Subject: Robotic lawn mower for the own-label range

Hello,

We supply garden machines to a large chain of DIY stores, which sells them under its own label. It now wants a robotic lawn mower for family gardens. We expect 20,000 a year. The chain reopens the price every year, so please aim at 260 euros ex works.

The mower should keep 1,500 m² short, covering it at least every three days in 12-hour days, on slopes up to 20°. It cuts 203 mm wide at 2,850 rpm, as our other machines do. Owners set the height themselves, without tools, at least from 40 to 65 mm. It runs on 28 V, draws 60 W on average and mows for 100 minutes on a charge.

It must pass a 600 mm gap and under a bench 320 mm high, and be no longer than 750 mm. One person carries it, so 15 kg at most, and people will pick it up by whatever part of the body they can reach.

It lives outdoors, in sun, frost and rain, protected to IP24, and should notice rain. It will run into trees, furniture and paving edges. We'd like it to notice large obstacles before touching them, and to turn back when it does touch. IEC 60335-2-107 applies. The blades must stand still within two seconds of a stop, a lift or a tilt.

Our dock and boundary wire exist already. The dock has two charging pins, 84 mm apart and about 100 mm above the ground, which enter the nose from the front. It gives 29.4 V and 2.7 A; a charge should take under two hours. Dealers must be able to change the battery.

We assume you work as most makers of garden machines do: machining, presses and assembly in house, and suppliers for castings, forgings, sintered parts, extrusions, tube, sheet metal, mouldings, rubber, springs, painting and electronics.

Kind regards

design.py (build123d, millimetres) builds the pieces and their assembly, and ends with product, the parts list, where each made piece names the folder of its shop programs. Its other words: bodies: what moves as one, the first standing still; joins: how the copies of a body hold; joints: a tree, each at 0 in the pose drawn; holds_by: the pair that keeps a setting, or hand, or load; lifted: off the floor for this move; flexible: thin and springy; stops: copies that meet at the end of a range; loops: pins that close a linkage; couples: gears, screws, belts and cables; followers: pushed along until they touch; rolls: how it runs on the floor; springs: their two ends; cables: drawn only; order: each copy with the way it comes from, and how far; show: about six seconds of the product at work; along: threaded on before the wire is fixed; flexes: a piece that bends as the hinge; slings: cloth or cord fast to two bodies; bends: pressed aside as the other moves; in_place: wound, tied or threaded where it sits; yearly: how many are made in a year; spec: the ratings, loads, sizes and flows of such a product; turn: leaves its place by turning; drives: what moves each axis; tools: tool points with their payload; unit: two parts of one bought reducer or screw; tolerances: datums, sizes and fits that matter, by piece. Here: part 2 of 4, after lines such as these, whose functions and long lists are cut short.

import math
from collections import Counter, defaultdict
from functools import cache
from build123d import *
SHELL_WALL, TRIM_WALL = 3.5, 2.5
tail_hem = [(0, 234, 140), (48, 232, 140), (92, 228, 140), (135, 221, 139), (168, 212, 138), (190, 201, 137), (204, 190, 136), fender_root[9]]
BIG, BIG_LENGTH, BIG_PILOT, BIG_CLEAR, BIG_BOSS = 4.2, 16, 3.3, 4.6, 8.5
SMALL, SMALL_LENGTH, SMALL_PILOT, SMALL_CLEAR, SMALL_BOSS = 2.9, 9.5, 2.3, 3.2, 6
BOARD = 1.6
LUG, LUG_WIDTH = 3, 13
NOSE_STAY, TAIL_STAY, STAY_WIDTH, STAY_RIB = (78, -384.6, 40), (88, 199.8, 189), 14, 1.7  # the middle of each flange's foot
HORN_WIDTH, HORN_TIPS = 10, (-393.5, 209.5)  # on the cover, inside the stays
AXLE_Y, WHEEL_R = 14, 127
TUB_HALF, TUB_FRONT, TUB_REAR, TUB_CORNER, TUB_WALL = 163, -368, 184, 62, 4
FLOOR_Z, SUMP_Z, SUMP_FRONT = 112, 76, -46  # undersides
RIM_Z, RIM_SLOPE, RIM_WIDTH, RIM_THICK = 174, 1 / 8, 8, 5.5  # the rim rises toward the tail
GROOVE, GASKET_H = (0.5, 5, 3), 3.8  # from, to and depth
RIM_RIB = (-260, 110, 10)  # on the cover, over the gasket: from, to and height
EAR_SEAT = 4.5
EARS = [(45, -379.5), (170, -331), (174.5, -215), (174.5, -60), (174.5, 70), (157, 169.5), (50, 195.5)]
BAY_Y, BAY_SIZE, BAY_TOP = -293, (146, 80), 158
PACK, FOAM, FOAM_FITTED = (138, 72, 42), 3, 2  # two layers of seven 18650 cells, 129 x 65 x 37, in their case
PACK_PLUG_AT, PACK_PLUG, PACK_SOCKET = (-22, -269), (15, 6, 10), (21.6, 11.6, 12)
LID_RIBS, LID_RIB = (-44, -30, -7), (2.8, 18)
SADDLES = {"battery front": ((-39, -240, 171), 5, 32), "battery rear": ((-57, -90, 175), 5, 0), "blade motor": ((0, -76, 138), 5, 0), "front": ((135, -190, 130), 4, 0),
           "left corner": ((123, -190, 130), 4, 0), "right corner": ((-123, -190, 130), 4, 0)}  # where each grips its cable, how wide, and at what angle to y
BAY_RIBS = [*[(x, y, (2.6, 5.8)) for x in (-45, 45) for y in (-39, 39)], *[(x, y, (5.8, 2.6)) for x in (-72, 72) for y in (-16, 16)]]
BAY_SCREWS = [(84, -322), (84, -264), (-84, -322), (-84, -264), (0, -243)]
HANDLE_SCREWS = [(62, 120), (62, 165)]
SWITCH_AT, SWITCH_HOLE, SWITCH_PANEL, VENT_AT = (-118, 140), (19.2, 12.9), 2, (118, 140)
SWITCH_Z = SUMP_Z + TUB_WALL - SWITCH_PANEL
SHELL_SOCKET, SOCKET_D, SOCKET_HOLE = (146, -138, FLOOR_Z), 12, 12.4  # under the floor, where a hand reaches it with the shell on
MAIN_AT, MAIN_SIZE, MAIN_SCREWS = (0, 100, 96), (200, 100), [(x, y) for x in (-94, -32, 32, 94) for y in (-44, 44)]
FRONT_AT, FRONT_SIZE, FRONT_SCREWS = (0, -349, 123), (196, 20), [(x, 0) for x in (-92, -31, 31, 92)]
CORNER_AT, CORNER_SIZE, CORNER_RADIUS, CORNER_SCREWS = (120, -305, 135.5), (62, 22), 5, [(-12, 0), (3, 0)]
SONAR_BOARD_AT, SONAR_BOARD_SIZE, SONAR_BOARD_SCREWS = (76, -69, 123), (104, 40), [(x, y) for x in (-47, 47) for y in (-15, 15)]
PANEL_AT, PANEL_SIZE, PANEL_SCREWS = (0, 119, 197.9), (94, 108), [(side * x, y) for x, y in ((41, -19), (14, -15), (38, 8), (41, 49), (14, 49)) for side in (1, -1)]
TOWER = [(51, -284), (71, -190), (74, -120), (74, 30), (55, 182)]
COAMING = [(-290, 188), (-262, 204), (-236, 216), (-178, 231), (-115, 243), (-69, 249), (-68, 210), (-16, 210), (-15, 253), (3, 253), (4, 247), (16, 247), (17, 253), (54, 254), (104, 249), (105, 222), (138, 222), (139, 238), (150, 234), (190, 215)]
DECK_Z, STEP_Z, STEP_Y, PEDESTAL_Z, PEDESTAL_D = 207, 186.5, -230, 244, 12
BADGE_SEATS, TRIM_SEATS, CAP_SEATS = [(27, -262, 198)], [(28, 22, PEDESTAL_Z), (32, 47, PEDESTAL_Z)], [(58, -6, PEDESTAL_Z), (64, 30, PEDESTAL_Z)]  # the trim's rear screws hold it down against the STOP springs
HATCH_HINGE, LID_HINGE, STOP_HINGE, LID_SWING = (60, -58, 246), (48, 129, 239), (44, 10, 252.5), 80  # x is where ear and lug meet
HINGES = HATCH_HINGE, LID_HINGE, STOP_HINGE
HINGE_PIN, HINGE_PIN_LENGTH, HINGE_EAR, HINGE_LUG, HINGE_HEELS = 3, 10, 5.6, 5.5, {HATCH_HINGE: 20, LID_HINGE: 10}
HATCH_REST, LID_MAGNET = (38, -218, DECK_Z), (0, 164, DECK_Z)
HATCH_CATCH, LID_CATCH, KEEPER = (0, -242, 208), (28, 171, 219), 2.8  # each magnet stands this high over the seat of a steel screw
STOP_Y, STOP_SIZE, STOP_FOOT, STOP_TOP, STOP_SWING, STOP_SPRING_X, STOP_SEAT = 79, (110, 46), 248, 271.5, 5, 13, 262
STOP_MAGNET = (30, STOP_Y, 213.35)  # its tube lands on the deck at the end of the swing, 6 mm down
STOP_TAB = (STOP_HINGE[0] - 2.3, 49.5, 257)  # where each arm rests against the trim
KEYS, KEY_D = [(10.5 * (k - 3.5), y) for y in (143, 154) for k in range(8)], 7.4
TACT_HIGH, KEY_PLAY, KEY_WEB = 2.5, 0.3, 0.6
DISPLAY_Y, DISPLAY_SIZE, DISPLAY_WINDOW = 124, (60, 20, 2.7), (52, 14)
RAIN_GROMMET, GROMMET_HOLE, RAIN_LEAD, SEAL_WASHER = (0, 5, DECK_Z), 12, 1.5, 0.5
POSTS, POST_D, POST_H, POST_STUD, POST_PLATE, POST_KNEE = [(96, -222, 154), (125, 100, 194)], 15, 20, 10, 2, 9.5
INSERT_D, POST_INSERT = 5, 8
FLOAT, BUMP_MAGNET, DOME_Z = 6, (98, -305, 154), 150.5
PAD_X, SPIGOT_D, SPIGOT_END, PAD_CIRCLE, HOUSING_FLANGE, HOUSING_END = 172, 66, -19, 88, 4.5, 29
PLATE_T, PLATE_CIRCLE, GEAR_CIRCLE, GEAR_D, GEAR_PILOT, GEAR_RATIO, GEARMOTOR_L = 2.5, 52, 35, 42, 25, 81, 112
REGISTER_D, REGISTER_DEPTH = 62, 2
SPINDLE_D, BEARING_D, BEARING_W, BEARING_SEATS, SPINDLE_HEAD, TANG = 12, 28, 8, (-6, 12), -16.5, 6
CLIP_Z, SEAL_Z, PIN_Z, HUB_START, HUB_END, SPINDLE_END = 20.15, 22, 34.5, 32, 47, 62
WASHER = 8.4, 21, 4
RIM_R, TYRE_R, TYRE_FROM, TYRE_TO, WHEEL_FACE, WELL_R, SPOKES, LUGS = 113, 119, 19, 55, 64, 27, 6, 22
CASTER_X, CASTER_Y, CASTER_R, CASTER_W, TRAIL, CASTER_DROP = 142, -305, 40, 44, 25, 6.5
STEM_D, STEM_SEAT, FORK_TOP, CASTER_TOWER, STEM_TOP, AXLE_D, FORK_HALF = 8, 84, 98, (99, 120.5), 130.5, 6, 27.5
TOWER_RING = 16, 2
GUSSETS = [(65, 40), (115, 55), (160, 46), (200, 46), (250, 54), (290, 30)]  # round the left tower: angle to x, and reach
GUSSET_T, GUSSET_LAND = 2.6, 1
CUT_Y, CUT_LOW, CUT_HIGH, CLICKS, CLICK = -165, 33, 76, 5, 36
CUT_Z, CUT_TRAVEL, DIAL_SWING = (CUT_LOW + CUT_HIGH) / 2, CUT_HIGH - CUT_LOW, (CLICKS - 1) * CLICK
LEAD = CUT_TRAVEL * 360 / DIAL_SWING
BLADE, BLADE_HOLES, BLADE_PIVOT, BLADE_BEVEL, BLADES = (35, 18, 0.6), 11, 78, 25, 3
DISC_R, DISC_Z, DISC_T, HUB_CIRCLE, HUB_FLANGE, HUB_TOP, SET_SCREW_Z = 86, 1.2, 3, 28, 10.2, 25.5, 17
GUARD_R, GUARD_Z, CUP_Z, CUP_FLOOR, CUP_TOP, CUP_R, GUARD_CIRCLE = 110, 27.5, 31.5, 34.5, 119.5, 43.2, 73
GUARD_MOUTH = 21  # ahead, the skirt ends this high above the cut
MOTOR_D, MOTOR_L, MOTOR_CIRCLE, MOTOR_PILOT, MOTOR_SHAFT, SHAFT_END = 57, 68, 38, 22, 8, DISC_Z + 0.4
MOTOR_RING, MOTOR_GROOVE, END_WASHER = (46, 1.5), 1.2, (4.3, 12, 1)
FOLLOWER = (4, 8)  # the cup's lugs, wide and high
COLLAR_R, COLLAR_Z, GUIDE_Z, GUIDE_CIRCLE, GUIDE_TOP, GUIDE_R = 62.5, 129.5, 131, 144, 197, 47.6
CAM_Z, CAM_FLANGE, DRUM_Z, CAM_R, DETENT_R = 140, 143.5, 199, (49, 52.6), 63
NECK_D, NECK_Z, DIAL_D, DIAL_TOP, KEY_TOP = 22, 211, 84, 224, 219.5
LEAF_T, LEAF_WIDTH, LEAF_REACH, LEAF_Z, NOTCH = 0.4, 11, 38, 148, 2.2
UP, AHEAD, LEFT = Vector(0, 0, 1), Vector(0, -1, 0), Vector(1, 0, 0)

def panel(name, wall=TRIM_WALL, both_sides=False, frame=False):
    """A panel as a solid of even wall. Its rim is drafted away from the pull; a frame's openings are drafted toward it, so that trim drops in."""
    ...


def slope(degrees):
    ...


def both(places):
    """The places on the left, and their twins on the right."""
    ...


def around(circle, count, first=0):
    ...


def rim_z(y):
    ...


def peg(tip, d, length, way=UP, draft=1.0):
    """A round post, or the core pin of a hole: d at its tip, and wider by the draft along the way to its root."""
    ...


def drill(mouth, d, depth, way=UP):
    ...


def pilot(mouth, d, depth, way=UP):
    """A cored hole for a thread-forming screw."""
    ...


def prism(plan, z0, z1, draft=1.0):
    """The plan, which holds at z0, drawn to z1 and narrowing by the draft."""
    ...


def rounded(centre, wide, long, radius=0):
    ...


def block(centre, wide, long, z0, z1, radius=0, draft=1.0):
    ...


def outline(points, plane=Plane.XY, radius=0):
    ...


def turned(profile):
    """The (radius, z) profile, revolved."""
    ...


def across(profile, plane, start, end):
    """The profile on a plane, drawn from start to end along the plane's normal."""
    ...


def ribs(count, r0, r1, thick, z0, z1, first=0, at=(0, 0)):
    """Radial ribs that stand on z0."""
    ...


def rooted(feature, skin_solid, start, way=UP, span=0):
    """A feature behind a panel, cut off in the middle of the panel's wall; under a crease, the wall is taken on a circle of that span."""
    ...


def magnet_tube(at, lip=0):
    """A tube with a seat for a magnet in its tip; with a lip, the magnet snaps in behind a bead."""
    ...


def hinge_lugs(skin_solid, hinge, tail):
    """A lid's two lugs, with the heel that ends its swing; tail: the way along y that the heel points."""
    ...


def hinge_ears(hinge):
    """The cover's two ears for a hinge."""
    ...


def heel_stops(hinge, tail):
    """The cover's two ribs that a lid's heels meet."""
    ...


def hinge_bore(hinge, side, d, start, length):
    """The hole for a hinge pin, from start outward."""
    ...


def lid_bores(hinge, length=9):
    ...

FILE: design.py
@cache
def hatch_without_bores():
    skin_solid = panel("hatch", both_sides=True)
    x, y, z = HATCH_HINGE
    taper = across([(y, z - HINGE_LUG), (y, z + 20), (y - 60, z + 20), (y - 60, z + 3)], Plane.YZ, -100, 100)
    gussets = [rooted(block(at, 2.2, 56, z + 20, z - HINGE_LUG, draft=0.5) & taper, skin_solid, (*at, z - HINGE_LUG)) for at in both([(x - 2.3, y - 31)])]
    with BuildPart() as hatch:
        add(skin_solid)
        add([*hinge_lugs(skin_solid, HATCH_HINGE, 1), *gussets, *[rooted(peg(tip, 3.4, 40), skin_solid, tip) for tip in both([HATCH_REST])]])
        add(rooted(magnet_tube(HATCH_CATCH), skin_solid, HATCH_CATCH))
    return hatch.part


def make_hatch():
    with BuildPart() as hatch:
        add(hatch_without_bores())
        add(lid_bores(HATCH_HINGE), mode=Mode.SUBTRACT)
    return hatch.part


@cache
def lid_without_bores():
    skin_solid = panel("lid", both_sides=True)
    with BuildPart() as lid:
        add(skin_solid)
        add([*hinge_lugs(skin_solid, LID_HINGE, -1), *[rooted(magnet_tube(at), skin_solid, at) for at in (LID_MAGNET, LID_CATCH)]])
    return lid.part


def make_panel_lid():
    with BuildPart() as lid:
        add(lid_without_bores())
        add(lid_bores(LID_HINGE), mode=Mode.SUBTRACT)
    return lid.part


def stop_body(inset):
    """The STOP bar's outside, or with an inset what lies under it."""
    wide, long = (size - 2 * inset for size in STOP_SIZE)
    knee, arch = STOP_TOP - 6 - inset / 2, 650
    lean = 2 * (knee - STOP_FOOT) * slope(2)
    with BuildPart() as body:
        add(block((0, STOP_Y), wide, long, STOP_FOOT, knee, 12 - inset, draft=2))
        add(block((0, STOP_Y), wide - lean, long - lean, knee, knee + 7, 12 - inset - lean / 2, draft=45))
        add(drill((0, 0, STOP_TOP - arch), 2 * (arch - inset), 200, -AHEAD), mode=Mode.INTERSECT)
    return body.part.solid()


@cache
def stop_bar_without_bores():
    (x, _, top), start, end = STOP_TAB, STOP_HINGE[1] - 4.5, STOP_Y - STOP_SIZE[1] / 2 + 2
    ceiling = drill((0, 0, STOP_TOP - 650), 2 * 650 - TRIM_WALL, 200, -AHEAD)
    with BuildPart() as bar:
        add(stop_body(0))
        add(stop_body(TRIM_WALL), mode=Mode.SUBTRACT)
        seats = [block(at, *size, STOP_TOP, level) for at in both([(STOP_SPRING_X, STOP_Y)]) for long, thick, level in ((12, 1.8, STOP_SEAT), (6.8, 1.6, STOP_SEAT - 3)) for size in ((long, thick), (thick, long))]
        add([feature & ceiling for feature in (*seats, *[magnet_tube(at) for at in both([STOP_MAGNET])])])
        add([block(at, 2, STOP_SIZE[1], STOP_TOP, STOP_FOOT + 1, draft=0.52) & stop_body(TRIM_WALL / 2) for at in both([(x, STOP_Y)])])
        add([block(at, 4.2, end - start, STOP_FOOT, top) for at in both([(x, (start + end) / 2)])])
    return bar.part


def make_stop_bar():
    """It swings on two arms under the trim, so that it sinks wherever it is pressed; a magnet near each end serves one stop channel."""
    with BuildPart() as bar:
        add(stop_bar_without_bores())
        add(lid_bores(STOP_HINGE), mode=Mode.SUBTRACT)
    return bar.part


STOP_SPRING = dict(wire=0.8, outer=9, active_coils=9, free_length=25, fitted_length=STOP_SEAT - PEDESTAL_Z)


def make_stop_spring():
    with BuildPart() as spring:
        with BuildSketch():
            Circle(STOP_SPRING["outer"] / 2)
            Circle(STOP_SPRING["outer"] / 2 - STOP_SPRING["wire"], mode=Mode.SUBTRACT)
        extrude(amount=STOP_SPRING["fitted_length"])
    return spring.part


def make_keypad():
    """A silicone mat between panel board and deck; one bead seals round the keys, the other presses a lip onto the display.
    Each key stands on a diaphragm of its own, clear of its switch. z = 0 is the board's top."""
    high, middle = DECK_Z - TUB_WALL - PANEL_AT[2] - BOARD, (KEYS[0][1] + KEYS[-1][1]) / 2
    wide, long, thick = DISPLAY_SIZE
    with BuildPart() as mat:
        add([block((0, middle), 90, 25, 0, high, 3), block((0, DISPLAY_Y + 1), wide + 6, long + 8, 0, high, 3)])
        for centre, across_x, along_y, proud in (((0, middle), 88.4, 23.4, 0.6), ((0, DISPLAY_Y), wide - 2.4, long - 1.4, 0.3)):
            add(block(centre, across_x, along_y, high, high + proud, 2.6) - block(centre, across_x - 1.6, along_y - 1.6, high + proud, high, 1.8))
        add([*[peg((x, y, high - KEY_WEB), KEY_D + 1.8, high - KEY_WEB, -UP) for x, y in KEYS], block((0, DISPLAY_Y), wide + 0.4, long + 0.4, 0, thick), block((0, DISPLAY_Y), *DISPLAY_WINDOW, thick, high, 2)], mode=Mode.SUBTRACT)
        add([peg((x, y, high + TUB_WALL + 1.5), KEY_D - 0.2, TUB_WALL + 1.5, -UP) for x, y in KEYS])
        add([peg((x, y, TACT_HIGH + KEY_PLAY), 3, 0.5) for x, y in KEYS])
    return mat.part


# ---------------------------------------------------------------- chassis
def tub_plan(grow):
    return rounded((0, (TUB_FRONT + TUB_REAR) / 2), 2 * (TUB_HALF + grow), TUB_REAR - TUB_FRONT + 2 * grow, TUB_CORNER + grow)


def by_rim(solid, low=None, high=None):
    """What lies between two heights, measured from the sloping rim."""
    for level, keep in ((low, Keep.TOP), (high, Keep.BOTTOM)):
        if level is not None:
            solid = solid.split(Plane((0, AXLE_Y, RIM_Z + level), z_dir=(0, -RIM_SLOPE, 1)), keep)
    return solid


def rim_ring(start, end, low, high):
    return by_rim(prism(tub_plan(end), 100, 210, 0) - prism(tub_plan(start), 100, 210, 0), low, high)


def tub_body(inset):
    """The tub's outside, or with an inset the room in it: a shallow floor over cutter and casters, and a sump round the drives."""
    step = across([(-400, 60), (SUMP_FRONT + inset + 4, 60), (SUMP_FRONT + inset, FLOOR_Z + inset), (-400, FLOOR_Z + inset)], Plane.YZ, -200, 200)
    return prism(tub_plan(-inset), 200, SUMP_Z + inset) - step


def on_axle(side):
    """Where the wheel drive of that side sits: z runs outward from the tub's pad."""
    return Pos(side * PAD_X, AXLE_Y, WHEEL_R) * Rot(0, 0, 90 - 90 * side) * Rot(0, 90, 0)


def drive_bore(side):
    return on_axle(side) * peg((0, 0, -20), SPIGOT_D - 0.3, 21)


def board_bosses(at, screws, foot):
    """Posts that carry a board, and their pilot holes."""
    tips = [(at[0] + x, at[1] + y, at[2]) for x, y in screws]
    return [peg(tip, SMALL_BOSS, at[2] - foot, -UP) for tip in tips], [pilot(tip, SMALL_PILOT, at[2] - foot - 0.5, -UP) for tip in tips]


def saddle(at, wide, angle, foot):
    """A forked post; a cable wedges into its slot."""
    top = at[2] + wide + 2
    return (block(at, wide + 4.6, 3.4, top, foot, draft=-0.52) - block(at, wide - 0.4, 8, at[2] - wide / 2, top + 1, draft=-3)).rotate(Axis(at, UP), angle)


def gusset(angle, reach):
    """A web under the floor that braces the left caster's tower; it ends short of the tower's foot, clear of the fork."""
    start, foot = STEM_D / 2 + 2, CASTER_TOWER[0] + GUSSET_LAND
    web = block(((start + reach) / 2, 0), reach - start, GUSSET_T, FLOOR_Z, foot, draft=0.5)
    taper = across([(0, FLOOR_Z), (0, foot), (start + 4, foot), (reach + 1, FLOOR_Z - GUSSET_LAND), (reach + 1, FLOOR_Z)], Plane.XZ, -GUSSET_T, GUSSET_T)
    return (web & taper).moved(Pos(CASTER_X, CASTER_Y) * Rot(0, 0, angle))


@cache
def tub_without_pads():
    inside, sump = FLOOR_Z + TUB_WALL, SUMP_Z + TUB_WALL
    guide_seats = [(x, CUT_Y + y, GUIDE_Z) for x, y in around(GUIDE_CIRCLE, 4, 45)]
    cap_seats = both([(CORNER_AT[0] + x, CORNER_AT[1], CORNER_AT[2] - 2) for x, _ in CORNER_SCREWS])
    boards = [board_bosses(MAIN_AT, MAIN_SCREWS, sump - 1), board_bosses(FRONT_AT, FRONT_SCREWS, inside - 2.1), board_bosses(SONAR_BOARD_AT, SONAR_BOARD_SCREWS, inside - 2.1)]
    blind = [*[(x, y, FLOOR_Z) for x, y in BAY_SCREWS], *[(x, y, SUMP_Z) for x, y in both(HANDLE_SCREWS)]]
    low, high = CASTER_TOWER
    with BuildPart() as tub:
        add(by_rim(tub_body(0), high=0))
        add(by_rim(prism(tub_plan(RIM_WIDTH + 1), 200, 100), -RIM_THICK, 0))
        add([by_rim(peg((x, y, rim_z(y) - 12), BIG_BOSS + 1, 20), high=0) for x, y in both(EARS)])
        add([tub_body(TUB_WALL), rim_ring(*GROOVE[:2], -GROOVE[2], 1), *[pilot((x, y, rim_z(y) + 1), BIG_PILOT, 15, -UP) for x, y in both(EARS)]], mode=Mode.SUBTRACT)
        # battery bay, cutter collar and their ribs
        add(block((0, BAY_Y), BAY_SIZE[0] + 2 * TUB_WALL, BAY_SIZE[1] + 2 * TUB_WALL, FLOOR_Z, BAY_TOP + TUB_WALL, 6 + TUB_WALL))
        add(peg((0, CUT_Y, COLLAR_Z), 2 * (COLLAR_R + TUB_WALL), COLLAR_Z - FLOOR_Z, -UP))
        add([*[peg(tip, BIG_BOSS, GUIDE_Z - FLOOR_Z - 1, -UP) for tip in guide_seats], *ribs(4, COLLAR_R + 2, GUIDE_CIRCLE / 2, 5, inside - 1, COLLAR_Z - 1, 45, (0, CUT_Y))])
        add([rib for first in (-22, 0, 22) for rib in ribs(2, COLLAR_R + 1, (TUB_HALF - TUB_WALL) / math.cos(math.radians(first)), 2.4, inside - 1, inside + 7, first, (0, CUT_Y))])
        add([block((x, 70), 2.4, 222.5, sump - 1, sump + 7, draft=0.5) for x in (-40, 40)])
        add([saddle(*grip, inside - 1) for grip in SADDLES.values()])
        # caster towers with their gussets, and all bosses
        add([peg((x, y, high), 16.8, high - FLOOR_Z, -UP, 0.5) + peg((x, y, low), 16.8, FLOOR_Z - low, UP, 0.5) for x, y in both([(CASTER_X, CASTER_Y)])])
        gussets = [gusset(*place) for place in GUSSETS]
        add([*gussets, *[web.mirror(Plane.YZ) for web in gussets]])
        add([*[peg(tip, SMALL_BOSS, tip[2] - FLOOR_Z - 1, -UP) for tip in cap_seats], *[post for posts, _ in boards for post in posts], *[peg((x, y, z + 17.5), BIG_BOSS, 16.5, -UP) for x, y, z in blind]])
        add([block((0, BAY_Y), *BAY_SIZE, FLOOR_Z, BAY_TOP, 6), block(PACK_PLUG_AT, PACK_SOCKET[0] + 0.4, PACK_SOCKET[1] + 0.4, BAY_TOP - 1, BAY_TOP + 5, 4), peg((0, CUT_Y, FLOOR_Z - 1), 2 * COLLAR_R, COLLAR_Z - FLOOR_Z + 1)], mode=Mode.SUBTRACT)
        add([block((x, BAY_Y + y), *size, BAY_TOP + 1, FLOOR_Z + 5, draft=0.5) for x, y, size in BAY_RIBS])
        bush_seats = turned([(0, low), (4.98, low), (4.98, low + 7), (4.4, low + 7), (4.6, high - 7), (4.98, high - 7), (4.98, high), (0, high)])
        add([bush_seats.moved(Pos(x, y)) for x, y in both([(CASTER_X, CASTER_Y)])], mode=Mode.SUBTRACT)
        add([*[pilot(tip, BIG_PILOT, 15, -UP) for tip in guide_seats], *[pilot(tip, SMALL_PILOT, 17, -UP) for tip in cap_seats], *[hole for _, holes in boards for hole in holes],
             *[pilot(mouth, BIG_PILOT, 13.6) for mouth in blind], block(SWITCH_AT, SWITCH_HOLE[0] + 0.2, SWITCH_HOLE[1] + 0.2, sump + 0.1, SUMP_Z - 1), drill((*VENT_AT, SUMP_Z), GROMMET_HOLE, TUB_WALL)], mode=Mode.SUBTRACT)
        add([block(SWITCH_AT, 29, 23, SUMP_Z, SWITCH_Z, 4, draft=30), *[drill(at, SOCKET_HOLE, TUB_WALL) for at in both([SHELL_SOCKET])]], mode=Mode.SUBTRACT)
    return tub.part


def make_tub():
    """The drives plug into two pads, which side cores form."""
    with BuildPart() as tub:
        add(tub_without_pads())
        for side in (1, -1):
            screws = [(x, y, 0) for x, y in around(PAD_CIRCLE, 4, 45)]
            add([on_axle(side) * post for post in (peg((0, 0, 0), SPIGOT_D + 8.6, 12, -UP), *[peg(tip, BIG_BOSS + 0.5, 12, -UP) for tip in screws])])
            add([drive_bore(side), *[on_axle(side) * hole for hole in (drill((0, 0, 0), SPIGOT_D + 5.2, 1.6, -UP), *[pilot(tip, BIG_PILOT, 12.1, -UP) for tip in screws])]], mode=Mode.SUBTRACT)
    return tub.part


def make_rim_gasket():
    with BuildPart() as gasket:
        add(rim_ring(GROOVE[0] + 0.75, GROOVE[1] - 0.75, -GROOVE[2], GASKET_H - GROOVE[2]))
    return gasket.part


def tower_plan(inset):
    with BuildSketch() as plan:
        Polygon(*TOWER, *[(-x, y) for x, y in TOWER[::-1]], align=None)
        ends = plan.vertices().group_by(Axis.Y)
        fillet([v for row in ends[1:-1] for v in row], 150)
        ends = plan.vertices().group_by(Axis.Y)
        fillet(ends[0] + ends[-1], 12)
        if inset:
            offset(amount=-inset)
    return plan.sketch


def beyond_step(y, z0, z1):
    """All of the console's front part, ahead of y."""
    return across([(-300, z0), (y, z0), (y + (z1 - z0) * slope(2), z1), (-300, z1)], Plane.YZ, -90, 90)


def domes(inset):
    """The cover's raised parts, or with an inset the room under them."""
    def dome(centre, wide, long, top, radius):
        return block(centre, wide - 2 * inset, long - 2 * inset, 115, top - inset, radius - inset)

    return [dome((0, BAY_Y - 0.5), BAY_SIZE[0] + 22, BAY_SIZE[1] + 21, BAY_TOP + 9.5, 12), dome((0, -347), 160, 37, 146, 10), *[dome(at, 104, 37, DOME_Z, 17) for at in both([(108, CASTER_Y)])],
            *[peg((x, y, z - inset), 27 - 2 * inset, 25, -UP) for x, y, z in both(POSTS)]]


KEEPERS = [(x, y, z - KEEPER) for x, y, z in (HATCH_CATCH, LID_CATCH)]


def over_deck(tip):
    """How long a post is that stands in the console's floor."""
    return tip[2] - (DECK_Z if tip[1] > STEP_Y else STEP_Z) + 1


@cache
def cover_without_bores():
    under = DECK_Z - TUB_WALL
    pedestals, guides = both([*TRIM_SEATS, *CAP_SEATS, *BADGE_SEATS]), both([(STOP_SPRING_X, STOP_Y, PEDESTAL_Z)])
    panel_seats = [(x, PANEL_AT[1] + y, PANEL_AT[2] + BOARD) for x, y in PANEL_SCREWS]
    with BuildPart() as cover:
        add(by_rim(prism(tub_plan(RIM_WIDTH + 1), 115, 210), 0, TUB_WALL))
        add([by_rim(peg((x, y, rim_z(y) + EAR_SEAT), BIG_BOSS + 2, 10, -UP), 0) for x, y in both(EARS)])
        # horns between the shell's stays end its float sideways
        for (x, y, z), reach in zip((NOSE_STAY, TAIL_STAY), HORN_TIPS):
            side, root = x - STAY_WIDTH / 2 - (rim_z(y) - z) * slope(0.52) - FLOAT, y - math.copysign(12, y)
            add([by_rim(block(at, HORN_WIDTH, abs(reach - root), 115, 210, 3), 0, TUB_WALL) for at in both([(side - HORN_WIDTH / 2 + (rim_z(y) - 115) * slope(1), (reach + root) / 2)])])
        add([by_rim(dome, 0) for dome in domes(0)])
        tower = prism(tower_plan(0), 130, 260) & across([(-290, 120), *COAMING, (190, 120)], Plane.YZ, -90, 90)
        add(by_rim(tower, 0))
        add(prism(tower_plan(4), 260, DECK_Z, 0.6) + (prism(tower_plan(4), 260, STEP_Z, 0.6) & beyond_step(STEP_Y, STEP_Z, DECK_Z + 1)), mode=Mode.SUBTRACT)
        add([*domes(TUB_WALL), prism(tower_plan(TUB_WALL), 130, under) - beyond_step(STEP_Y + TUB_WALL, STEP_Z - TUB_WALL, DECK_Z)], mode=Mode.SUBTRACT)
        add(block((0, TOWER[0][1] + 3), 16, 12, 200, STEP_Z), mode=Mode.SUBTRACT)  # drain
        # on the deck
        add([*[peg(tip, PEDESTAL_D, over_deck(tip), -UP) for tip in pedestals], *[peg(tip, SMALL_BOSS, over_deck(tip), -UP) for tip in KEEPERS], *[ear for hinge in HINGES for ear in hinge_ears(hinge)]])
        add([*heel_stops(HATCH_HINGE, 1), *heel_stops(LID_HINGE, -1)])
        add([peg(tip, PEDESTAL_D, over_deck(tip), -UP, 0.52) + peg(Vector(tip) + UP * 3, 6, 4, -UP, 3) for tip in guides])
        add([block(at, 4, 9, DECK_Z - 1, PEDESTAL_Z - 1) for at in both([(CAP_SEATS[1][0] + 5, CAP_SEATS[1][1])])])
        add([peg((0, CUT_Y, NECK_Z), NECK_D + 8, NECK_Z - DECK_Z + 1, -UP, 2), *[peg((x, y, z + 11), SMALL_BOSS, 6, -UP) + peg((x, y, z), SMALL_BOSS, 5) for x, y, z in panel_seats]])
        add([rib for k in range(CLICKS) for rib in ribs(1, DIAL_D / 2 + 4, DIAL_D / 2 + 12, 1.6, DECK_Z - 1, DECK_Z + 0.8, 90 - DIAL_SWING / 2 + k * CLICK, (0, CUT_Y))])
        # on the plate: bosses for the shell's posts, ribs that press the gasket between the screws, and lips that centre the cover
        add([peg((x, y, z - 15), 2 * INSERT_D, 13) for x, y, z in both(POSTS)])
        start, end, high = RIM_RIB
        add([by_rim(block(at, 2.4, end - start, rim_z(end) + TUB_WALL + high + 1, 130, draft=-0.52), 1, TUB_WALL + high) for at in both([(TUB_HALF + sum(GROOVE[:2]) / 2, (start + end) / 2)])])
        add([by_rim(block(at, 3, 30, rim_z(at[1]) + 4, 100, draft=0.5), -4, 1) for at in both([(TUB_HALF - TUB_WALL - 3.1, y) for y in (-260, 20)])])
        add([*[peg((x, y, z - LUG), 6.8, PEDESTAL_Z - under, -UP) for x, y, z in pedestals + guides], *[drill(seat, SMALL_CLEAR, 5, -UP) for seat in pedestals]], mode=Mode.SUBTRACT)
        add([drill((0, CUT_Y, under), NECK_D + 0.3, 10), drill((0, CUT_Y, NECK_Z), NECK_D + 3.3, 2.6, -UP), *[pilot(seat, SMALL_PILOT, 8.8) for seat in panel_seats]], mode=Mode.SUBTRACT)
        add([*[peg((x, y, under), KEY_D + 0.4, TUB_WALL) for x, y in KEYS], block((0, DISPLAY_Y), *DISPLAY_WINDOW, DECK_Z, under, 2, draft=5)], mode=Mode.SUBTRACT)
        add([pilot(tip, SMALL_PILOT, SMALL_LENGTH + 0.7, -UP) for tip in KEEPERS], mode=Mode.SUBTRACT)
        add([drill(RAIN_GROMMET, GROMMET_HOLE, TUB_WALL, -UP), *[drill(at, INSERT_D - 0.04, POST_INSERT, -UP) + pilot(at, 4.4, POST_STUD + 2, -UP) for at in both(POSTS)],
             *[drill((x, y, 100), BIG_CLEAR, 110) for x, y in both(EARS)]], mode=Mode.SUBTRACT)
    return cover.part


def ear_bores(side, length=9):
    return [hinge_bore(hinge, side, HINGE_PIN - 0.02, hinge[0] - 1, length) for hinge in HINGES]


def make_cover():
    with BuildPart() as cover:
        add(cover_without_bores())
        add(ear_bores(1) + ear_bores(-1), mode=Mode.SUBTRACT)
    return cover.part


def bay_ring(start, end, z0, z1):
    wide, long = BAY_SIZE
    return block((0, 0), wide + 2 * end, long + 2 * end, z0, z1, 6 + end, 0) - block((0, 0), wide + 2 * start, long + 2 * start, z0, z1, 6 + start, 0)


def make_battery_lid():
    """Its ribs keep the long front edge on the gasket; z = 0 is the face that seats on the tub."""
    screws = [(x, y - BAY_Y) for x, y in BAY_SCREWS]
    with BuildPart() as lid:
        with BuildSketch() as plan:
            RectangleRounded(BAY_SIZE[0] + 34, BAY_SIZE[1] + 18, 14)
            with Locations(screws[-1]):
                Circle(7)
            fillet([v for v in plan.vertices() if abs(v.X) < 8], 4)
        add(prism(plan.sketch, 0, -TUB_WALL, 2))
        add(bay_ring(-3, -0.4, 0, 1.8))
        (thick, high), half = LID_RIB, BAY_SIZE[0] / 2 + 4
        side_view = across([(-half, 1 - TUB_WALL), (half, 1 - TUB_WALL), (half - 16, -TUB_WALL - high), (16 - half, -TUB_WALL - high)], Plane.XZ, -60, 60)
        add([block((0, y), 2 * half + 2, thick, 1 - TUB_WALL, -TUB_WALL - high, draft=0.52) & side_view for y in LID_RIBS])
        add([bay_ring(2, 5.6, -1.8, 0), *[drill((x, y, 0), BIG_CLEAR, TUB_WALL, -UP) for x, y in screws]], mode=Mode.SUBTRACT)
    return lid.part


def make_battery_gasket():
    with BuildPart() as gasket:
        add(bay_ring(2.7, 4.9, -1.8, 0.5))
    return gasket.part


FOAM_SIZE = (120, 36, 5)


def make_foam_pad():
    with BuildPart() as pad:
        extrude(rounded((0, 0), *FOAM_SIZE), FOAM)
    return pad.part


def make_handle():
    """A ribbed channel under the tail, short of where the shell floats to; z = 0 is the face that seats on the tub."""
    x, start, end, wide, grip, high, wall = HANDLE_SCREWS[0][0], HANDLE_SCREWS[0][1] - 19, tail_hem[0][1] - FLOAT - 4, 26, 18, 20, 3.5

    def frame(inset, z0, z1):
        with BuildSketch() as plan:
            add(rounded((0, (start + end) / 2), 2 * x + wide - 2 * inset, end - start - 2 * inset, 12 - inset))
            add(rounded((0, start - 10), 2 * x - wide + 2 * inset, 2 * (end - grip - start + 10 + inset), 12 + inset), mode=Mode.SUBTRACT)
        return prism(plan.sketch, z0, z1)

    seats = [(*at, 0) for at in both(HANDLE_SCREWS)]
    with BuildPart() as handle:
        add(frame(0, 0, -high))
        add(frame(wall, 0, wall - high), mode=Mode.SUBTRACT)
        add([peg(seat, 21.5, high - 1, -UP) for seat in seats])
        add([block((at, end - grip / 2), 2.2, grip - 4, 1 - high, -1, draft=0.5) for at in (-36, -12, 12, 36)])
        add([peg((x, y, -TUB_WALL), 16.4, high, -UP) + drill((x, y, 0), BIG_CLEAR, 5, -UP) for x, y, _ in seats], mode=Mode.SUBTRACT)
    return handle.part


def bare_board(size, screws, corner=3):
    with BuildPart() as board:
        with BuildSketch():
            RectangleRounded(*size, corner)
            with Locations(*screws):
                Circle(SMALL_CLEAR / 2, mode=Mode.SUBTRACT)
        extrude(amount=BOARD)
    return board.part


def make_main_board():
    return bare_board(MAIN_SIZE, MAIN_SCREWS)


def make_front_board():
    return bare_board(FRONT_SIZE, FRONT_SCREWS)


def make_corner_board():
    return bare_board(CORNER_SIZE, CORNER_SCREWS, CORNER_RADIUS)


def make_sonar_board():
    return bare_board(SONAR_BOARD_SIZE, SONAR_BOARD_SCREWS)


def make_panel_board():
    return bare_board(PANEL_SIZE, PANEL_SCREWS)


# ---------------------------------------------------------------- wheel drive
def housing_casting():
    """The bearing housing as it leaves the die: bore and register are cored small, and the four screw holes are left solid."""
    tube, shoulder, rim, stock = BEARING_D / 2 + 3.6, BEARING_SEATS[0] - 3, SPIGOT_END - REGISTER_DEPTH, 0.4
    with BuildPart() as housing:
        add(block((0, 0), 76, 76, 0, HOUSING_FLANGE, 7, draft=3))
        add([peg((0, 0, HOUSING_END), 2 * tube, HOUSING_END, -UP, 1.5), peg((0, 0, rim), SPIGOT_D + 2 * rim * slope(1), -rim)])
        add(peg((0, 0, SPIGOT_END - stock), REGISTER_D - 2 * stock - 0.2, REGISTER_DEPTH, -UP, 3), mode=Mode.SUBTRACT)
        gusset = across([(tube - 2, 1), (36, 1), (36, HOUSING_FLANGE + 1), (tube - 2, HOUSING_END - 6)], Plane.XZ, -4, 4) & block((26, 0), 22, 4, 0, HOUSING_END, draft=2)
        add([gusset.rotate(Axis.Z, 90 * k) for k in range(4)])
        room = peg((0, 0, 0), SPIGOT_D - 8.6, stock - SPIGOT_END, -UP, 2.5) - peg((0, 0, shoulder), 2 * tube, -shoulder, draft=3)
        post = peg((PLATE_CIRCLE / 2, 0, SPIGOT_END - stock), 8, stock - SPIGOT_END, draft=2.5) + block((PLATE_CIRCLE / 2 + 3, 0), 6, 7.6, SPIGOT_END - stock, 0, draft=-2.5)
        add(room - [post.rotate(Axis.Z, 45 + 90 * k) for k in range(4)], mode=Mode.SUBTRACT)
        add([turned([(0, shoulder), (11.5, shoulder), (11.7, BEARING_SEATS[0] + 0.5), (12.3, BEARING_SEATS[0] + 0.5), (13.5, HOUSING_END), (0, HOUSING_END)]),
             *[peg((x, y, 0), BIG_CLEAR, HOUSING_FLANGE, draft=3) for x, y in around(PAD_CIRCLE, 4, 45)]], mode=Mode.SUBTRACT)
    return housing.part


CLIP_GROOVE, PLATE_THREAD = (29.4, 1.3), 10


def make_bearing_housing():
    """A turned register centres the motor plate, and so the gearbox, on the spindle."""
    r, rim = REGISTER_D / 2, SPIGOT_END - REGISTER_DEPTH
    with BuildPart() as housing:
        add(housing_casting())
        add(turned([(0, BEARING_SEATS[0]), (BEARING_D / 2, BEARING_SEATS[0]), (BEARING_D / 2, HOUSING_END - 0.6), (BEARING_D / 2 + 0.6, HOUSING_END), (0, HOUSING_END)]), mode=Mode.SUBTRACT)
        add([drill((0, 0, CLIP_Z), *CLIP_GROOVE), turned([(0, rim), (r + 0.4, rim), (r, rim + 0.4), (r, SPIGOT_END), (0, SPIGOT_END)])], mode=Mode.SUBTRACT)
        add([tapped((x, y, SPIGOT_END), PLATE_THREAD, PLATE_THREAD + 3) for x, y in around(PLATE_CIRCLE, 4, 45)], mode=Mode.SUBTRACT)
    return housing.part

def tapped(mouth, thread, depth):
    """A blind M4 hole that goes up from its mouth."""
    return turned([(0, 0), (2, 0), (2, thread), (1.65, thread), (1.65, depth), (0, depth + 1)]).moved(Pos(*mouth))


PLATE_D, PLATE_HOLES = REGISTER_D - 0.06, [*[(at, 4.5) for at in around(GEAR_CIRCLE, 4) + around(PLATE_CIRCLE, 4, 45)], ((0, 0), GEAR_PILOT + 0.06)]


def make_motor_plate():
    with BuildPart() as plate:
        with BuildSketch():
            Circle(PLATE_D / 2)
            for at, d in PLATE_HOLES:
                with Locations(at):
                    Circle(d / 2, mode=Mode.SUBTRACT)
        extrude(amount=PLATE_T)
    return plate.part


SPINDLE_HEAD_D, SPINDLE_GROOVE, SPINDLE_THREAD, TANG_DEPTH, TANG_SLOT, DRIVE_PIN = 16, (11.5, 1.1), 8, 8, TANG + 0.2, (4, 30)


def make_spindle():
    head, shank, thread = SPINDLE_HEAD_D / 2, SPINDLE_D / 2, SPINDLE_THREAD / 2
    with BuildPart() as spindle:
        add(turned([(0, SPINDLE_HEAD), (head, SPINDLE_HEAD), (head, BEARING_SEATS[0]), (shank, BEARING_SEATS[0]), (shank, CLIP_Z), (SPINDLE_GROOVE[0] / 2, CLIP_Z),
                    (SPINDLE_GROOVE[0] / 2, CLIP_Z + SPINDLE_GROOVE[1]), (shank, CLIP_Z + SPINDLE_GROOVE[1]), (shank, HUB_END - 1.2), (shank - 0.6, HUB_END - 0.2), (3.1, HUB_END - 0.2), (3.1, HUB_END + 1.8),
                    (thread, HUB_END + 1.8), (thread, SPINDLE_END - 0.8), (thread - 0.8, SPINDLE_END), (0, SPINDLE_END)]))
        add([block((0, 0), 20, TANG_SLOT, SPINDLE_HEAD, SPINDLE_HEAD + TANG_DEPTH, draft=0), drill((-10, 0, PIN_Z), DRIVE_PIN[0] - 0.02, 20, LEFT)], mode=Mode.SUBTRACT)
    return spindle.part


OUTER_SPACER, INNER_SPACER, SPACER_L = (24, 27), (13, 16), BEARING_SEATS[1] - BEARING_SEATS[0] - BEARING_W


def spacer_tube(bore, d):
    with BuildPart() as spacer:
        with BuildSketch():
            Circle(d / 2)
            Circle(bore / 2, mode=Mode.SUBTRACT)
        extrude(amount=SPACER_L)
    return spacer.part


def make_bearing_spacer():
    return spacer_tube(*OUTER_SPACER)


def make_spindle_spacer():
    """Between the inner rings, so that pressing the spindle in loads no balls."""
    return spacer_tube(*INNER_SPACER)


@cache
def make_wheel():
    wall, face, bore, floor = 4, WHEEL_FACE, SPINDLE_D / 2 + 0.05, HUB_END - 2.5
    with BuildPart() as wheel:
        add(turned([(bore, HUB_START + 0.6), (bore + 0.6, HUB_START), (9.8, HUB_START), (10.1, floor - wall), (WELL_R + 3.2, floor - wall), (WELL_R + 3.8, face - wall), (86, face - wall - 1.5), (97, face - wall - 3),
                    (98, TYRE_TO - wall), (RIM_R - wall - 0.6, TYRE_TO - wall), (RIM_R - wall + 0.4, TYRE_FROM), (RIM_R, TYRE_FROM), (RIM_R - 0.6, TYRE_TO), (100, TYRE_TO), (99, face - 3), (85, face - 1), (84, face - 3),
                    (81, face - 3), (80, face - 1.3), (WELL_R + 0.5, face), (WELL_R, face - 0.5), (WELL_R - 0.5, floor), (9.2, floor), (9, HUB_END), (bore, HUB_END)]))
        window = [(41, -6), (73, -21), (73, 21), (41, 6)]
        with BuildSketch() as behind:
            add(outline(window, radius=5))
            offset(amount=3.4)
        add([prism(behind.sketch, face - 2.5, face - 10, 10).rotate(Axis.Z, 360 * k / SPOKES) for k in range(SPOKES)])
        add([prism(outline(window, radius=5), face, face - 6.5, 10).rotate(Axis.Z, 360 * k / SPOKES) for k in range(SPOKES)], mode=Mode.SUBTRACT)
        add([*ribs(SPOKES, WELL_R + 1.5, RIM_R - 2, 2.8, TYRE_TO - 1, floor - wall, 30), *ribs(SPOKES, WELL_R + 1.5, 98.6, 3, face - 3.5, TYRE_TO - 2, 30), *ribs(12, RIM_R - 2, RIM_R + 1.8, 3.5, TYRE_FROM, TYRE_TO - 4, 15)])
        # the walls between which the spindle's cross pin drives
        add([block((0, side * (DRIVE_PIN[0] / 2 + 1.65)), DRIVE_PIN[1] + 4, 3.4, floor - 1, HUB_START, draft=0.5) for side in (1, -1)])
        add([drill((0, 0, HUB_START), 2 * bore, 20), block((0, 0), 24, DRIVE_PIN[0] + 0.16, HUB_START, PIN_Z + DRIVE_PIN[0] / 2, draft=0.5)], mode=Mode.SUBTRACT)
    return wheel.part


def make_tyre():
    """Moulded over the wheel's rim: a centre rib and two staggered rows of lugs."""
    middle = (TYRE_FROM + TYRE_TO) / 2
    with BuildPart() as tyre:
        add(turned([(RIM_R - 2, TYRE_FROM), (TYRE_R - 0.6, TYRE_FROM), (TYRE_R, middle - 2.2), (WHEEL_R - 0.1, middle - 1.5), (WHEEL_R, middle), (WHEEL_R - 0.1, middle + 1.5), (TYRE_R, middle + 2.2),
                    (TYRE_R - 0.6, TYRE_TO), (RIM_R - 2, TYRE_TO)]))
        for way, end, first in ((1, TYRE_TO, 0), (-1, TYRE_FROM, 180 / LUGS)):
            side_view = [(TYRE_R - 2, middle + way), (WHEEL_R - 0.3, middle + way), (WHEEL_R - 2.5, end - way * 6), (WHEEL_R - 5, end - way * 0.5), (TYRE_R - 2, end - way * 0.5)]
            cleat = across(side_view, Plane.XZ, -6, 6) & block((TYRE_R + 3, 0), 16, 7.6, middle, end, draft=2)
            add([cleat.rotate(Axis.Z, first + 360 * k / LUGS) for k in range(LUGS)])
        add(make_wheel(), mode=Mode.SUBTRACT)
    return tyre.part


def make_hub_cap():
    """The bead in its sleeve snaps behind the wheel's washer."""
    face, skirt, grip = WHEEL_FACE, WELL_R - 0.4, WASHER[1] / 2 + 0.05
    sleeve = [(grip + 1.7, face + 0.5), (grip + 1.2, HUB_END - 1.8), (grip + 0.2, HUB_END - 1.8), (grip - 0.45, HUB_END - 0.6), (grip - 0.45, HUB_END - 0.3), (grip + 0.05, HUB_END + 0.15), (grip - 0.12, face + 0.6)]
    with BuildPart() as cap:
        add(turned([(0, face + 3), (WELL_R, face + 2.4), (WELL_R + 3, face + 1), (WELL_R + 3.1, face), (skirt, face), (skirt - 0.3, face - 3), (skirt - 1.6, face - 3), (skirt - 1.9, face), *sleeve, (0, face + 0.7)]))
    return cap.part


# ---------------------------------------------------------------- casters; z = 0 is on the stem's head
FORK_HIGH, FORK_DROP = FORK_TOP - STEM_SEAT, STEM_SEAT - CASTER_R


@cache
def fork_without_bore():
    crown, inner, foot = FORK_HIGH - 4, 2 * FORK_HALF - 4.8, -FORK_DROP - 20
    with BuildPart() as fork:
        with BuildSketch(Plane.YZ.offset(-40)):
            with Locations((TRAIL, -FORK_DROP)):
                Circle(9)
            Polygon((-10.2, FORK_HIGH), (-10.6, FORK_HIGH - 22), (TRAIL - 6.5, -FORK_DROP - 6.2), (TRAIL + 9, -FORK_DROP), (TRAIL + 10.5, FORK_HIGH), align=None)
        extrude(amount=80)
        add(block((0, 10), 2 * FORK_HALF + 1.2, 80, FORK_HIGH, foot, draft=0.6), mode=Mode.INTERSECT)
        add(block((0, 30), inner, 74.4, foot, crown, draft=0.6) + block((0, 0), inner, 60, foot, FORK_HIGH - 20, draft=0.6), mode=Mode.SUBTRACT)
        add([peg((0, 0, 0), STEM_D + 7.4, crown + 1), *[block((x, 2), 20, 2.6, crown + 1, 2) for x in (-16, 16)]])
        add(drill((0, 0, 0), STEM[0], FORK_HIGH), mode=Mode.SUBTRACT)
    return fork.part


def axle_bore(side, length=10):
    return drill((side * (FORK_HALF - 6), TRAIL, -FORK_DROP), AXLE_D + 0.1, length, LEFT * side)


def make_caster_fork():
    with BuildPart() as fork:
        add(fork_without_bore())
        add([axle_bore(1), axle_bore(-1)], mode=Mode.SUBTRACT)
    return fork.part


def make_caster_wheel():
    half, hub, bore = CASTER_W / 2, FORK_HALF - 3.4, AXLE_D / 2 + 0.15
    with BuildPart() as wheel:
        for way in (1, -1):
            with BuildSketch(Plane.XZ) as section:
                with BuildLine():
                    TangentArc((CASTER_R, 0), (CASTER_R - 2.4, way * half), tangent=(-0.02, way))
                    Polyline((CASTER_R - 2.4, way * half), (CASTER_R - 4, way * half), (CASTER_R - 4.4, way * 1.7), (7, way * 1.7), (6.6, way * hub), (bore + 0.5, way * hub), (bore + 0.22, way * (hub - 0.5)),
                             (bore, 0), (CASTER_R, 0))
                make_face()
            revolve(section.sketch, Axis.Z)
            add(ribs(6, 6, CASTER_R - 3, 2.4, way, way * (half - 3)))
    return wheel.part


STEM_GROOVE_Z = CASTER_TOWER[1] + 1 + CASTER_DROP
AXLE_GROOVE_Z = 2 * FORK_HALF + 0.4
STEM = STEM_D - 0.05, STEM_TOP - STEM_SEAT, 12, STEM_GROOVE_Z - STEM_SEAT, 7, 0.95
AXLE = AXLE_D, 2 * FORK_HALF + 3.2, 10, AXLE_GROOVE_Z, 5, 0.75


def headed_pin(d, length, head, groove_z, groove_d, groove_width):
    """A pin that stands on its head, with a groove for an E-clip; z = 0 is under the head."""
    r = d / 2
    return turned([(0, -2), (head / 2, -2), (head / 2, 0), (r, 0), (r, groove_z), (groove_d / 2, groove_z), (groove_d / 2, groove_z + groove_width), (r, groove_z + groove_width), (r, length - 0.5), (r - 0.5, length), (0, length)])


def make_caster_stem():
    with BuildPart() as stem:
        add(headed_pin(*STEM))
    return stem.part


def make_caster_axle():
    with BuildPart() as axle:
        add(headed_pin(*AXLE))
    return axle.part


def make_stem_cap():
    """It shuts the caster's tower off from the tub, with an O-ring in its mouth, and carries the corner board; z = 0 is its top."""
    depth, arm = CORNER_AT[2] - FLOOR_Z - TUB_WALL - 0.2, [(CORNER_AT[0] + x - CASTER_X, 0) for x, _ in CORNER_SCREWS]
    mouth = TOWER_RING[0] / 2 + TOWER_RING[1]
    with BuildPart() as cap:
        add(block((-14.25, 0), 52.5, 24, 0, -2, 11.4, draft=2))
        add(peg((0, 0, -depth), 22.8, depth - 1, draft=0.5))
        add([peg((0, 0, -1.5), 16.8, depth, -UP, 0.5), turned([(0, -depth), (mouth + 0.3, -depth), (mouth, 0.4 - depth), (mouth, 2.3 - depth), (0, 2.3 - depth)])], mode=Mode.SUBTRACT)
        add([drill((x, y, 0), SMALL_CLEAR, 2, -UP) for x, y in arm], mode=Mode.SUBTRACT)
    return cap.part


# ---------------------------------------------------------------- cutter; z = 0 is the blades' plane
def make_blade():
    long, wide, thick = BLADE
    bevel = thick / slope(BLADE_BEVEL)
    with BuildPart() as blade:
        extrude(rounded((BLADE_HOLES / 2, 0), long, wide, 1), thick)
        add(across([(-wide / 2, 0), (wide / 2, 0), (wide / 2 - bevel, thick), (bevel - wide / 2, thick)], Plane.YZ, -long, long), mode=Mode.INTERSECT)
        with Locations((0, 0, thick), (BLADE_HOLES, 0, thick)):
            Hole(BLADE_SHOULDER / 2 + 0.15)
    return blade.part


BLADE_SHOULDER, BLADE_SCREW_HEAD, BLADE_THREAD, BLADE_SOCKET, BLADE_RELIEF = 5, (9, 2.8), 7, (3, 1.8), (3, DISC_Z + 1.2)


def make_blade_screw():
    """Its shoulder seats on the insert, so that the blade swings free."""
    head, high = BLADE_SCREW_HEAD
    with BuildPart() as screw:
        add(turned([(0, -high), (head / 2 - 0.8, -high), (head / 2, 0.8 - high), (head / 2, 0), (BLADE_SHOULDER / 2, 0), (BLADE_SHOULDER / 2, DISC_Z), (BLADE_RELIEF[0] / 2, DISC_Z), (BLADE_RELIEF[0] / 2, BLADE_RELIEF[1]), (2, BLADE_RELIEF[1]),
                    (2, DISC_Z + BLADE_THREAD), (0, DISC_Z + BLADE_THREAD)]))
        with BuildSketch(Plane.XY.offset(-high)):
            RegularPolygon(BLADE_SOCKET[0] / 2, 6, major_radius=False)
        extrude(amount=BLADE_SOCKET[1], mode=Mode.SUBTRACT)
    return screw.part


def make_blade_disc():
    top, pivots = DISC_Z + DISC_T, around(2 * BLADE_PIVOT, BLADES)
    with BuildPart() as disc:
        add(turned([(7.05, DISC_Z), (DISC_R, DISC_Z), (DISC_R - 0.2, top + 4), (DISC_R - 2.8, top + 4), (DISC_R - 3, top), (7.05, top)]))
        add([*[peg((x, y, top + 6), 11, 7, -UP) for x, y in pivots], *ribs(6, 23, DISC_R - 1.5, 2.2, top - 1, top + 3.5, 30)])
        add([drill((x, y, DISC_Z), 4.96, 6) + drill((x, y, DISC_Z), 4.3, 12) for x, y in pivots], mode=Mode.SUBTRACT)
        add([drill((x, y, DISC_Z), 4.5, DISC_T) for x, y in around(HUB_CIRCLE, 3, 60)], mode=Mode.SUBTRACT)
        add([drill((x, y, DISC_Z), 9, DISC_T) for x, y in around(2 * (CUT_Y - BAY_SCREWS[-1][1]), BLADES, 60)], mode=Mode.SUBTRACT)  # a driver passes to the protector's service hole
    return disc.part


HUB_D, HUB_BOSS, HUB_PILOT = 38, 19, 14


def make_blade_hub():
    seat, bore = DISC_Z + DISC_T, MOTOR_SHAFT / 2 + 0.01
    with BuildPart() as hub:
        add(turned([(bore, SHAFT_END), (HUB_PILOT / 2 - 0.4, SHAFT_END), (HUB_PILOT / 2, SHAFT_END + 0.4), (HUB_PILOT / 2, seat), (HUB_D / 2, seat), (HUB_D / 2, HUB_FLANGE), (HUB_BOSS / 2, HUB_FLANGE),
                    (HUB_BOSS / 2, HUB_TOP - 0.5), (HUB_BOSS / 2 - 0.5, HUB_TOP), (bore + 0.4, HUB_TOP), (bore, HUB_TOP - 0.4)]))
        add([*[drill((x, y, 0), 4, HUB_FLANGE) for x, y in around(HUB_CIRCLE, 3, 60)], drill((0, 0, SET_SCREW_Z), 4, 12, LEFT)], mode=Mode.SUBTRACT)
    return hub.part


def make_protector():
    """Its skirt guards the blades from the sides and from behind; ahead it is open, so that the grass comes to them upright."""
    top, seat = GUARD_Z + TRIM_WALL, CUP_Z
    with BuildPart() as guard:
        add(turned([(24, GUARD_Z), (91, GUARD_Z), (GUARD_R - 4, 6), (GUARD_R - 3, -1), (GUARD_R, -1), (GUARD_R - 1.4, 7), (92, top), (28, top), (27.8, seat), (24.1, seat)]))
        add(across([(-4, -2), (-30, GUARD_MOUTH), (-GUARD_R - 1, GUARD_MOUTH), (-GUARD_R - 1, -2)], Plane.YZ, -GUARD_R - 1, GUARD_R + 1), mode=Mode.SUBTRACT)
        add(ribs(8, 46, 92, 1.8, GUARD_Z + 1, GUARD_Z - 4, 22.5))
        add([drill((x, y, GUARD_Z), BIG_CLEAR, TRIM_WALL) for x, y in around(GUARD_CIRCLE, 4, 45)], mode=Mode.SUBTRACT)
        add(drill((0, BAY_SCREWS[-1][1] - CUT_Y, GUARD_Z), 12, TRIM_WALL), mode=Mode.SUBTRACT)  # reaches the battery lid's fifth screw
    return guard.part


CABLE_SLOT, CABLE_Z = 14, 137


def make_motor_cup():
    high, (wide, tall) = CUP_TOP - CUP_Z, FOLLOWER
    pitch = LEAD / (math.pi * sum(CAM_R)) * wide / 2
    seats = [(x, y, CUP_Z) for x, y in around(GUARD_CIRCLE, 4, 45)]
    with BuildPart() as cup:
        add([peg((0, 0, CUP_Z), 2 * CUP_R, high, draft=0.5), peg((0, 0, HUB_TOP + 1), 21.5, CUP_Z - HUB_TOP - 1)])
        follower = across([(-wide / 2 - 0.05, CUP_TOP), (-wide / 2 + 0.05, CUP_TOP - tall - pitch), (wide / 2 - 0.05, CUP_TOP - tall + pitch), (wide / 2 + 0.05, CUP_TOP)], Plane.YZ, CUP_R - 1, CAM_R[1] + 2)
        add([follower.rotate(Axis.Z, angle) & peg((0, 0, CUP_TOP - 12), 2 * CAM_R[1] + 1, 12) for angle in (0, 180)])
        add(peg((0, 0, CUP_FLOOR), 2 * (CUP_R - 3), high, draft=0.5), mode=Mode.SUBTRACT)
        add([*[peg((x, y, z + 16.5), BIG_BOSS, 15, -UP) for x, y, z in seats], *ribs(4, GUARD_CIRCLE / 2, CUP_R - 1.5, 6.5, CUP_FLOOR - 1, CUP_Z + 16, 45)])
        add([pilot(seat, BIG_PILOT, 14.2) for seat in seats], mode=Mode.SUBTRACT)
        add([drill((0, 0, CUP_FLOOR), MOTOR_PILOT + 0.1, 2, -UP), drill((0, 0, CUP_FLOOR), 15.9, 6, -UP), drill((0, 0, 0), 10, CUP_Z), *[drill((x, y, CUP_Z), 4.5, 3) for x, y in around(MOTOR_CIRCLE, 4)]], mode=Mode.SUBTRACT)
        add(ring(MOTOR_RING[0], MOTOR_RING[0] + 4, MOTOR_GROOVE, CUP_FLOOR - MOTOR_GROOVE), mode=Mode.SUBTRACT)
        add(block((0, CUP_R), CABLE_SLOT + 2.4, 16, CUP_TOP + 1, CABLE_Z - CUT_HIGH - 4), mode=Mode.SUBTRACT)
    return cup.part


BELLOWS_FLANGE, BELLOWS_LIP, CUP_LIP_R, COLLAR_LIP_R = 1.2, (1, 0.3, 0.9), CUP_R - 2, COLLAR_R + 1.5  # a lip's foot, crest and height


def make_bellows():
    """From under the cup to the tub's collar, drawn at the middle height. Its thin, deep folds push back with about 6 N at the end heights.
    A soft lip on each flange folds under the cup and under the guide, and keeps the joint shut between the screws."""
    folds, wall, low, high, inner, outer = 4, 0.9, GUARD_Z + TRIM_WALL, COLLAR_Z - CUT_Z, 50.5, 61
    floor, top, (foot, crest, tall) = low + BELLOWS_FLANGE, high + BELLOWS_FLANGE, BELLOWS_LIP
    pitch = (high - floor) / folds
    zigzag = [(outer if k % 2 else inner, floor + pitch * k / 2) for k in range(2 * folds)]
    thick = wall * math.hypot(pitch / 2, outer - inner) / (pitch / 2)
    with BuildPart() as bellows:
        add(turned([(29, low), (inner, low), *zigzag, (inner, high), (COLLAR_R + TUB_WALL, high), (COLLAR_R + TUB_WALL, top), (inner - thick, top), (inner - thick, high),
                    *[(r - thick, z) for r, z in zigzag[::-1]], (29, floor)]))
        add([turned([(r, z), (r + foot, z), (r + crest, z + tall), (r, z + tall)]) for r, z in ((CUP_LIP_R, floor), (COLLAR_LIP_R, top))])
        add([drill((x, y, low), BIG_CLEAR, BELLOWS_FLANGE) for x, y in around(GUARD_CIRCLE, 4, 45)], mode=Mode.SUBTRACT)
    return bellows.part


# ---------------------------------------------------------------- height unit; z = 0 is the ground
def make_cup_guide():
    flange, leaves = GUIDE_Z + 3, both([(DETENT_R, LEAF_REACH, LEAF_Z)])
    with BuildPart() as guide:
        add(turned([(43.95, FLOOR_Z), (46.4, FLOOR_Z), (46.8, GUIDE_Z), (GUIDE_CIRCLE / 2 + 7, GUIDE_Z), (GUIDE_CIRCLE / 2 + 6.9, flange), (GUIDE_R + 0.6, flange), (GUIDE_R, GUIDE_TOP), (44.7, GUIDE_TOP)]))
        add([*ribs(6, GUIDE_R - 1, DETENT_R + 3, 2.6, flange - 1, CAM_Z, 0, (0, 0)), *[peg(tip, SMALL_BOSS, LEAF_Z - flange + 1, -UP) for tip in leaves]])
        add([block((side * (DETENT_R - 1.5), LEAF_REACH + 5.4), 6, 2, flange - 1, LEAF_Z + 1.5, draft=0.5) for side in (1, -1)])
        add([block((side * GUIDE_R, 0), 12, FOLLOWER[0] + 1.4, GUIDE_TOP + 1, CAM_Z + 2, draft=0.5) for side in (1, -1)], mode=Mode.SUBTRACT)
        add(block((0, GUIDE_R), CABLE_SLOT + 2.2, 14, GUIDE_TOP + 1, flange), mode=Mode.SUBTRACT)
        add([*[drill((x, y, GUIDE_Z), BIG_CLEAR, 3) for x, y in around(GUIDE_CIRCLE, 4, 45)], *[pilot(tip, SMALL_PILOT, 12, -UP) for tip in leaves]], mode=Mode.SUBTRACT)
    return guide.part


CAM_END = DIAL_SWING / 2 + math.degrees((FOLLOWER[0] / 2 + 0.05) / CAM_R[0])  # the ends of the track stop the lugs


def cam_cut(level, rise, start, end, lean):
    """What a helical face takes from a tube: the face passes the level at angle 0, and all that lies within rise of it goes, between two angles. The ends lean by a degree, ahead or back."""
    z, draft = level + LEAD * start / 360, lean * abs(rise) * slope(1)
    path = Edge.make_helix(LEAD, LEAD * (end - start) / 360, CAM_R[0], (0, 0, z))
    section = Face(Wire.make_polygon([(CAM_R[0] - 3, 0, z), (CAM_R[1] + 3, 0, z), (CAM_R[1] + 3, draft, z + rise), (CAM_R[0] - 3, draft, z + rise)]))
    cut = Solid.sweep(section, Wire([path]), is_frenet=True).rotate(Axis.Z, start)
    return [cut, cut.rotate(Axis.Z, 180)]


def make_cam_ring():
    """The lower half of the height track: two ramps that carry the cup, and a flange with two opposite notches for each height."""
    inner, outer = CAM_R
    cuts = [*cam_cut(CUT_Z + CUP_TOP - FOLLOWER[1], 70, -80, CAM_END, 1), *cam_cut(CUT_Z + CUP_TOP - FOLLOWER[1] - 5, 75, -89.4, 0.5 - CAM_END, -1)]
    with BuildPart() as ring:
        add(turned([(inner - 0.45, CAM_Z), (DETENT_R + 5, CAM_Z), (DETENT_R + 4.9, CAM_FLANGE), (outer + 0.4, CAM_FLANGE), (outer - 0.1, DRUM_Z - 0.3), (inner + 0.1, DRUM_Z - 0.3)]))
        for cut in cuts:
            add(cut.split(Plane.XY.offset(CAM_FLANGE)), mode=Mode.SUBTRACT)
        notch = across([(-NOTCH - 1, CAM_FLANGE + 1), (0, CAM_FLANGE - NOTCH), (NOTCH + 1, CAM_FLANGE + 1)], Plane.YZ, DETENT_R - 5.5, DETENT_R + 6)
        add([notch.rotate(Axis.Z, CLICK * k) for k in range(2 * CLICKS)], mode=Mode.SUBTRACT)
    return ring.part


def dial_key(grow):
    """Two flats at unequal distances, so that the dial fits one way."""
    with BuildSketch() as plan:
        Circle(9 + grow)
        with Locations((0, 0.5)):
            Rectangle(20, 8 + 2 * grow, mode=Mode.INTERSECT)
    return plan.sketch


def make_height_drum():
    """The upper half of the track, closed by a lid whose neck goes up through the cover."""
    inner, outer = CAM_R
    neck, top = NECK_D / 2, DRUM_Z + 3
    with BuildPart() as drum:
        add(turned([(inner + 0.2, CAM_FLANGE), (outer - 0.2, CAM_FLANGE), (outer + 0.3, DRUM_Z + 1), (inner - 0.3, DRUM_Z + 1)]))
        add(cam_cut(CUT_Z + CUP_TOP + 1, -70, -CAM_END, 80, -1), mode=Mode.SUBTRACT)
        add(cam_cut(CUT_Z + CUP_TOP + 6, -75, CAM_END - 0.5, 89.4, 1), mode=Mode.SUBTRACT)
        add(turned([(neck - 3, DRUM_Z), (outer + 1.5, DRUM_Z), (outer + 1.4, top), (neck + 3, top), (neck + 2.9, DECK_Z - TUB_WALL - 0.3), (neck, DECK_Z - TUB_WALL - 0.3), (neck, NECK_Z - 0.2), (neck - 0.7, NECK_Z + 0.5),
                    (0, NECK_Z + 0.5), (0, NECK_Z - 2.5), (neck - 3.3, NECK_Z - 2.5)]))
        add(prism(dial_key(0), NECK_Z, KEY_TOP, 0.5))
        add([pilot((0, 0, KEY_TOP), SMALL_PILOT, 8, -UP), *[peg(tip, 3.4, KEY_TOP - NECK_Z) for tip in both([(5.2, 0.5, NECK_Z + 0.5)])]], mode=Mode.SUBTRACT)
    return drum.part
